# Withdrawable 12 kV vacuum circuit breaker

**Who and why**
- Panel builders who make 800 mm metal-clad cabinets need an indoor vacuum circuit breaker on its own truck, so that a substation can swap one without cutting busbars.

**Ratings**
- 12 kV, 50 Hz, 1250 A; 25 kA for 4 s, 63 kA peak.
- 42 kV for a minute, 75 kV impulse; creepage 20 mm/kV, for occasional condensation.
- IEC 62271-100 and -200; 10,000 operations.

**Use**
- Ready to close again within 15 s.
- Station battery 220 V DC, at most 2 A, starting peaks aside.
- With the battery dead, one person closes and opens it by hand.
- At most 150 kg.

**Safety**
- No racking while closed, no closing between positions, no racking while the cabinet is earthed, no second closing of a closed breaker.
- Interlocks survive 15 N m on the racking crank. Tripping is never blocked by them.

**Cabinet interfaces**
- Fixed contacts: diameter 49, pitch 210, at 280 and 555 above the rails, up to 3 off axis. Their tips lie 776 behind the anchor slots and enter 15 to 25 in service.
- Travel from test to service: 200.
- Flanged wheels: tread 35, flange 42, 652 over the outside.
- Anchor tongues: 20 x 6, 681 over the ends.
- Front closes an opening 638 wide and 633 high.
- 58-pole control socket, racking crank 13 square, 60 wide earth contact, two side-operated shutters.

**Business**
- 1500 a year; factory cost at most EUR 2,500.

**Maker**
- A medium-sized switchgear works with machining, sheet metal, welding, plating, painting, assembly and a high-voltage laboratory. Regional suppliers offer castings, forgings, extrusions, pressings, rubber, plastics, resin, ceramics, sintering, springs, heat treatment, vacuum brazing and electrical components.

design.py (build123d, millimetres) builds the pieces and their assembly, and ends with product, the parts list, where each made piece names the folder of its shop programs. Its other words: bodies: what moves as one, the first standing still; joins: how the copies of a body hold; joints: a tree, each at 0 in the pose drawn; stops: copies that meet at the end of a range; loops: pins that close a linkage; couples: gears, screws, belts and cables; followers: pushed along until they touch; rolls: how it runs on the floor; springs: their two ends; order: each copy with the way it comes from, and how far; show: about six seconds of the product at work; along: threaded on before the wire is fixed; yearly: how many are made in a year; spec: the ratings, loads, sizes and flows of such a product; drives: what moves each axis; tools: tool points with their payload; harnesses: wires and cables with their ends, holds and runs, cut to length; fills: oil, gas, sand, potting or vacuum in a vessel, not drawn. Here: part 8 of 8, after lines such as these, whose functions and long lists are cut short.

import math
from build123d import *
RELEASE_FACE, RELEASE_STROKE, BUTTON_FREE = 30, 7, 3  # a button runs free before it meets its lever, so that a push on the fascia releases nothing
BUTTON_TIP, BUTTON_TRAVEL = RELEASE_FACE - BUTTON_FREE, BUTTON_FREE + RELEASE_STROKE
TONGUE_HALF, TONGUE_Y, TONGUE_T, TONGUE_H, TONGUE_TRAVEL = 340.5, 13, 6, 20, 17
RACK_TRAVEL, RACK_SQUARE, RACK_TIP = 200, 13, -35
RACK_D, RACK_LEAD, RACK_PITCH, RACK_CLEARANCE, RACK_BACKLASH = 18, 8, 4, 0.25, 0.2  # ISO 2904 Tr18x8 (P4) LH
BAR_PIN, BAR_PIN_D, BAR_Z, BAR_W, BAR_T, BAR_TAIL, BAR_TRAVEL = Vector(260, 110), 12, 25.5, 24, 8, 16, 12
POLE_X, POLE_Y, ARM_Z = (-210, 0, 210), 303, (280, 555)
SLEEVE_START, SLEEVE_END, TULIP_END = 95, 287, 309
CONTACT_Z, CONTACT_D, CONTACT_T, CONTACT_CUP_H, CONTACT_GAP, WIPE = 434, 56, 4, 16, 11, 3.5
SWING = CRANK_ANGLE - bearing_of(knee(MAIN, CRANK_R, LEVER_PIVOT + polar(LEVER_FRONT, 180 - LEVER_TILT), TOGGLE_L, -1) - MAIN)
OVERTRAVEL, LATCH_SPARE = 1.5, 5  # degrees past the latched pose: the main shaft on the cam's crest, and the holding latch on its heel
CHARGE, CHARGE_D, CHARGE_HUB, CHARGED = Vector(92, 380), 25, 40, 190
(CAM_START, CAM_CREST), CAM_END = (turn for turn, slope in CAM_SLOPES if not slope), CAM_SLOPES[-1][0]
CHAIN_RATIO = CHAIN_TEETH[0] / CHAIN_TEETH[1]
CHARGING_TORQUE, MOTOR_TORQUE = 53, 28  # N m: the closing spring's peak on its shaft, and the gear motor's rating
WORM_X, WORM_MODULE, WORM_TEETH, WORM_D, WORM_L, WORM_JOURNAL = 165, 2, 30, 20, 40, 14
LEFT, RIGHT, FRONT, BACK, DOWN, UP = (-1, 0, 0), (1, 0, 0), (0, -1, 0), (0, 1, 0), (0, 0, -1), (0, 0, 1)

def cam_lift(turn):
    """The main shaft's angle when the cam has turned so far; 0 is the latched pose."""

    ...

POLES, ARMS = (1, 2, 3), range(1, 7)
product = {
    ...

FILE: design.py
    "show": [
        {"move": {"trip button": BUTTON_TRAVEL}, "seconds": 0.4},
        {"move": {"main shaft": -SWING, "trip coil": RELEASE_STROKE}, "seconds": 0.4},
        {"move": {"trip button": 0, "handle 1": TONGUE_TRAVEL, "handle 2": TONGUE_TRAVEL, "plug lever": 60, "earthing bar": BAR_TRAVEL}, "seconds": 0.6},
        {"move": {"handle 1": 0, "handle 2": 0, "plug lever": 0, "earthing bar": 0}, "seconds": 0.6},
        {"move": {"racking screw": 360 * RACK_TRAVEL / RACK_LEAD, "roll": RACK_TRAVEL}, "seconds": 2},
        {"move": {"worm": 720, "motor": 720 / WORM_TEETH, "charging shaft": 720 / WORM_TEETH * CHAIN_RATIO}, "seconds": 0.8},  # by hand, through the clutch
        {"move": {"motor": CHARGED / CHAIN_RATIO, "charging shaft": CHARGED}, "seconds": 1.5},
        {"move": {"close button": BUTTON_TRAVEL, "close coil": RELEASE_STROKE}, "seconds": 0.4},
        {"move": {"charging shaft": CAM_START}, "seconds": 0.1, "steady": True},
        *({"move": {"charging shaft": turn, "main shaft": cam_lift(turn + 2)}, "seconds": 0.1, "steady": True} for turn in (207, 222, 237, 252, 272, 292, 300, CAM_CREST - 4)),
        {"move": {"charging shaft": CAM_CREST + 8, "main shaft": OVERTRAVEL, "trip coil": 0}, "seconds": 0.2, "steady": True},
        {"move": {"charging shaft": CAM_END, "main shaft": 0}, "seconds": 0.2, "steady": True},
        {"move": {"charging shaft": 360, "close button": 0, "close coil": 0}, "seconds": 0.3},
    ],
    "spec": {
        "size": [2 * TONGUE_HALF, None, None],
        "grams": 120000,
        "volts": 12000, "amps": 1250, "hz": 50, "ka": 25, "bil_kv": 75, "watts_lost": 210, "cooling": "AN",
        "mates": [[f"Finger carrier-{k}", "tulip 49", [x, POLE_Y + TULIP_END, z], BACK] for k, (x, z) in enumerate(((x, z) for x in POLE_X for z in ARM_Z), 1)],
        "loads": [*({"on": f"Contact disc-{2 * k}", "newtons": 3100, "way": UP} for k in POLES), {"joint": "racking screw", "newton_metres": 15}],
        "work": [
            {"drive": "racking screw", "by": "arm", "out": "crossbeam", "travel": RACK_TRAVEL, "newtons": 1300},  # six tulips ride up on their contacts
            {"drive": "motor", "by": "motor", "out": "sprocket", "travel": 360 * CHAIN_RATIO, "newtons": 1000 * CHARGING_TORQUE, "rated": 1000 * MOTOR_TORQUE},
            {"drive": "worm", "by": "arm", "out": "worm wheel", "travel": 360 / WORM_TEETH, "newtons": 1000 * CHARGING_TORQUE * CHAIN_RATIO},
            {"drive": "main shaft", "by": "spring", "out": "plunger 2", "travel": CONTACT_GAP + WIPE},
            {"drive": "trip button", "by": "finger", "out": "half shaft", "travel": 12, "newtons": 600},
            {"drive": "trip coil", "by": "motor", "out": "half shaft", "travel": 12, "newtons": 600, "rated": 60},
            {"drive": "close button", "by": "finger", "out": "closing latch", "travel": 8, "newtons": 700},
            {"drive": "close coil", "by": "motor", "out": "closing latch", "travel": 8, "newtons": 700, "rated": 60},
        ],
        "swap": {"pull": FRONT, "grip": "Handle-1", "release": "handle 1", "live": False, "tools": True},
    },
}
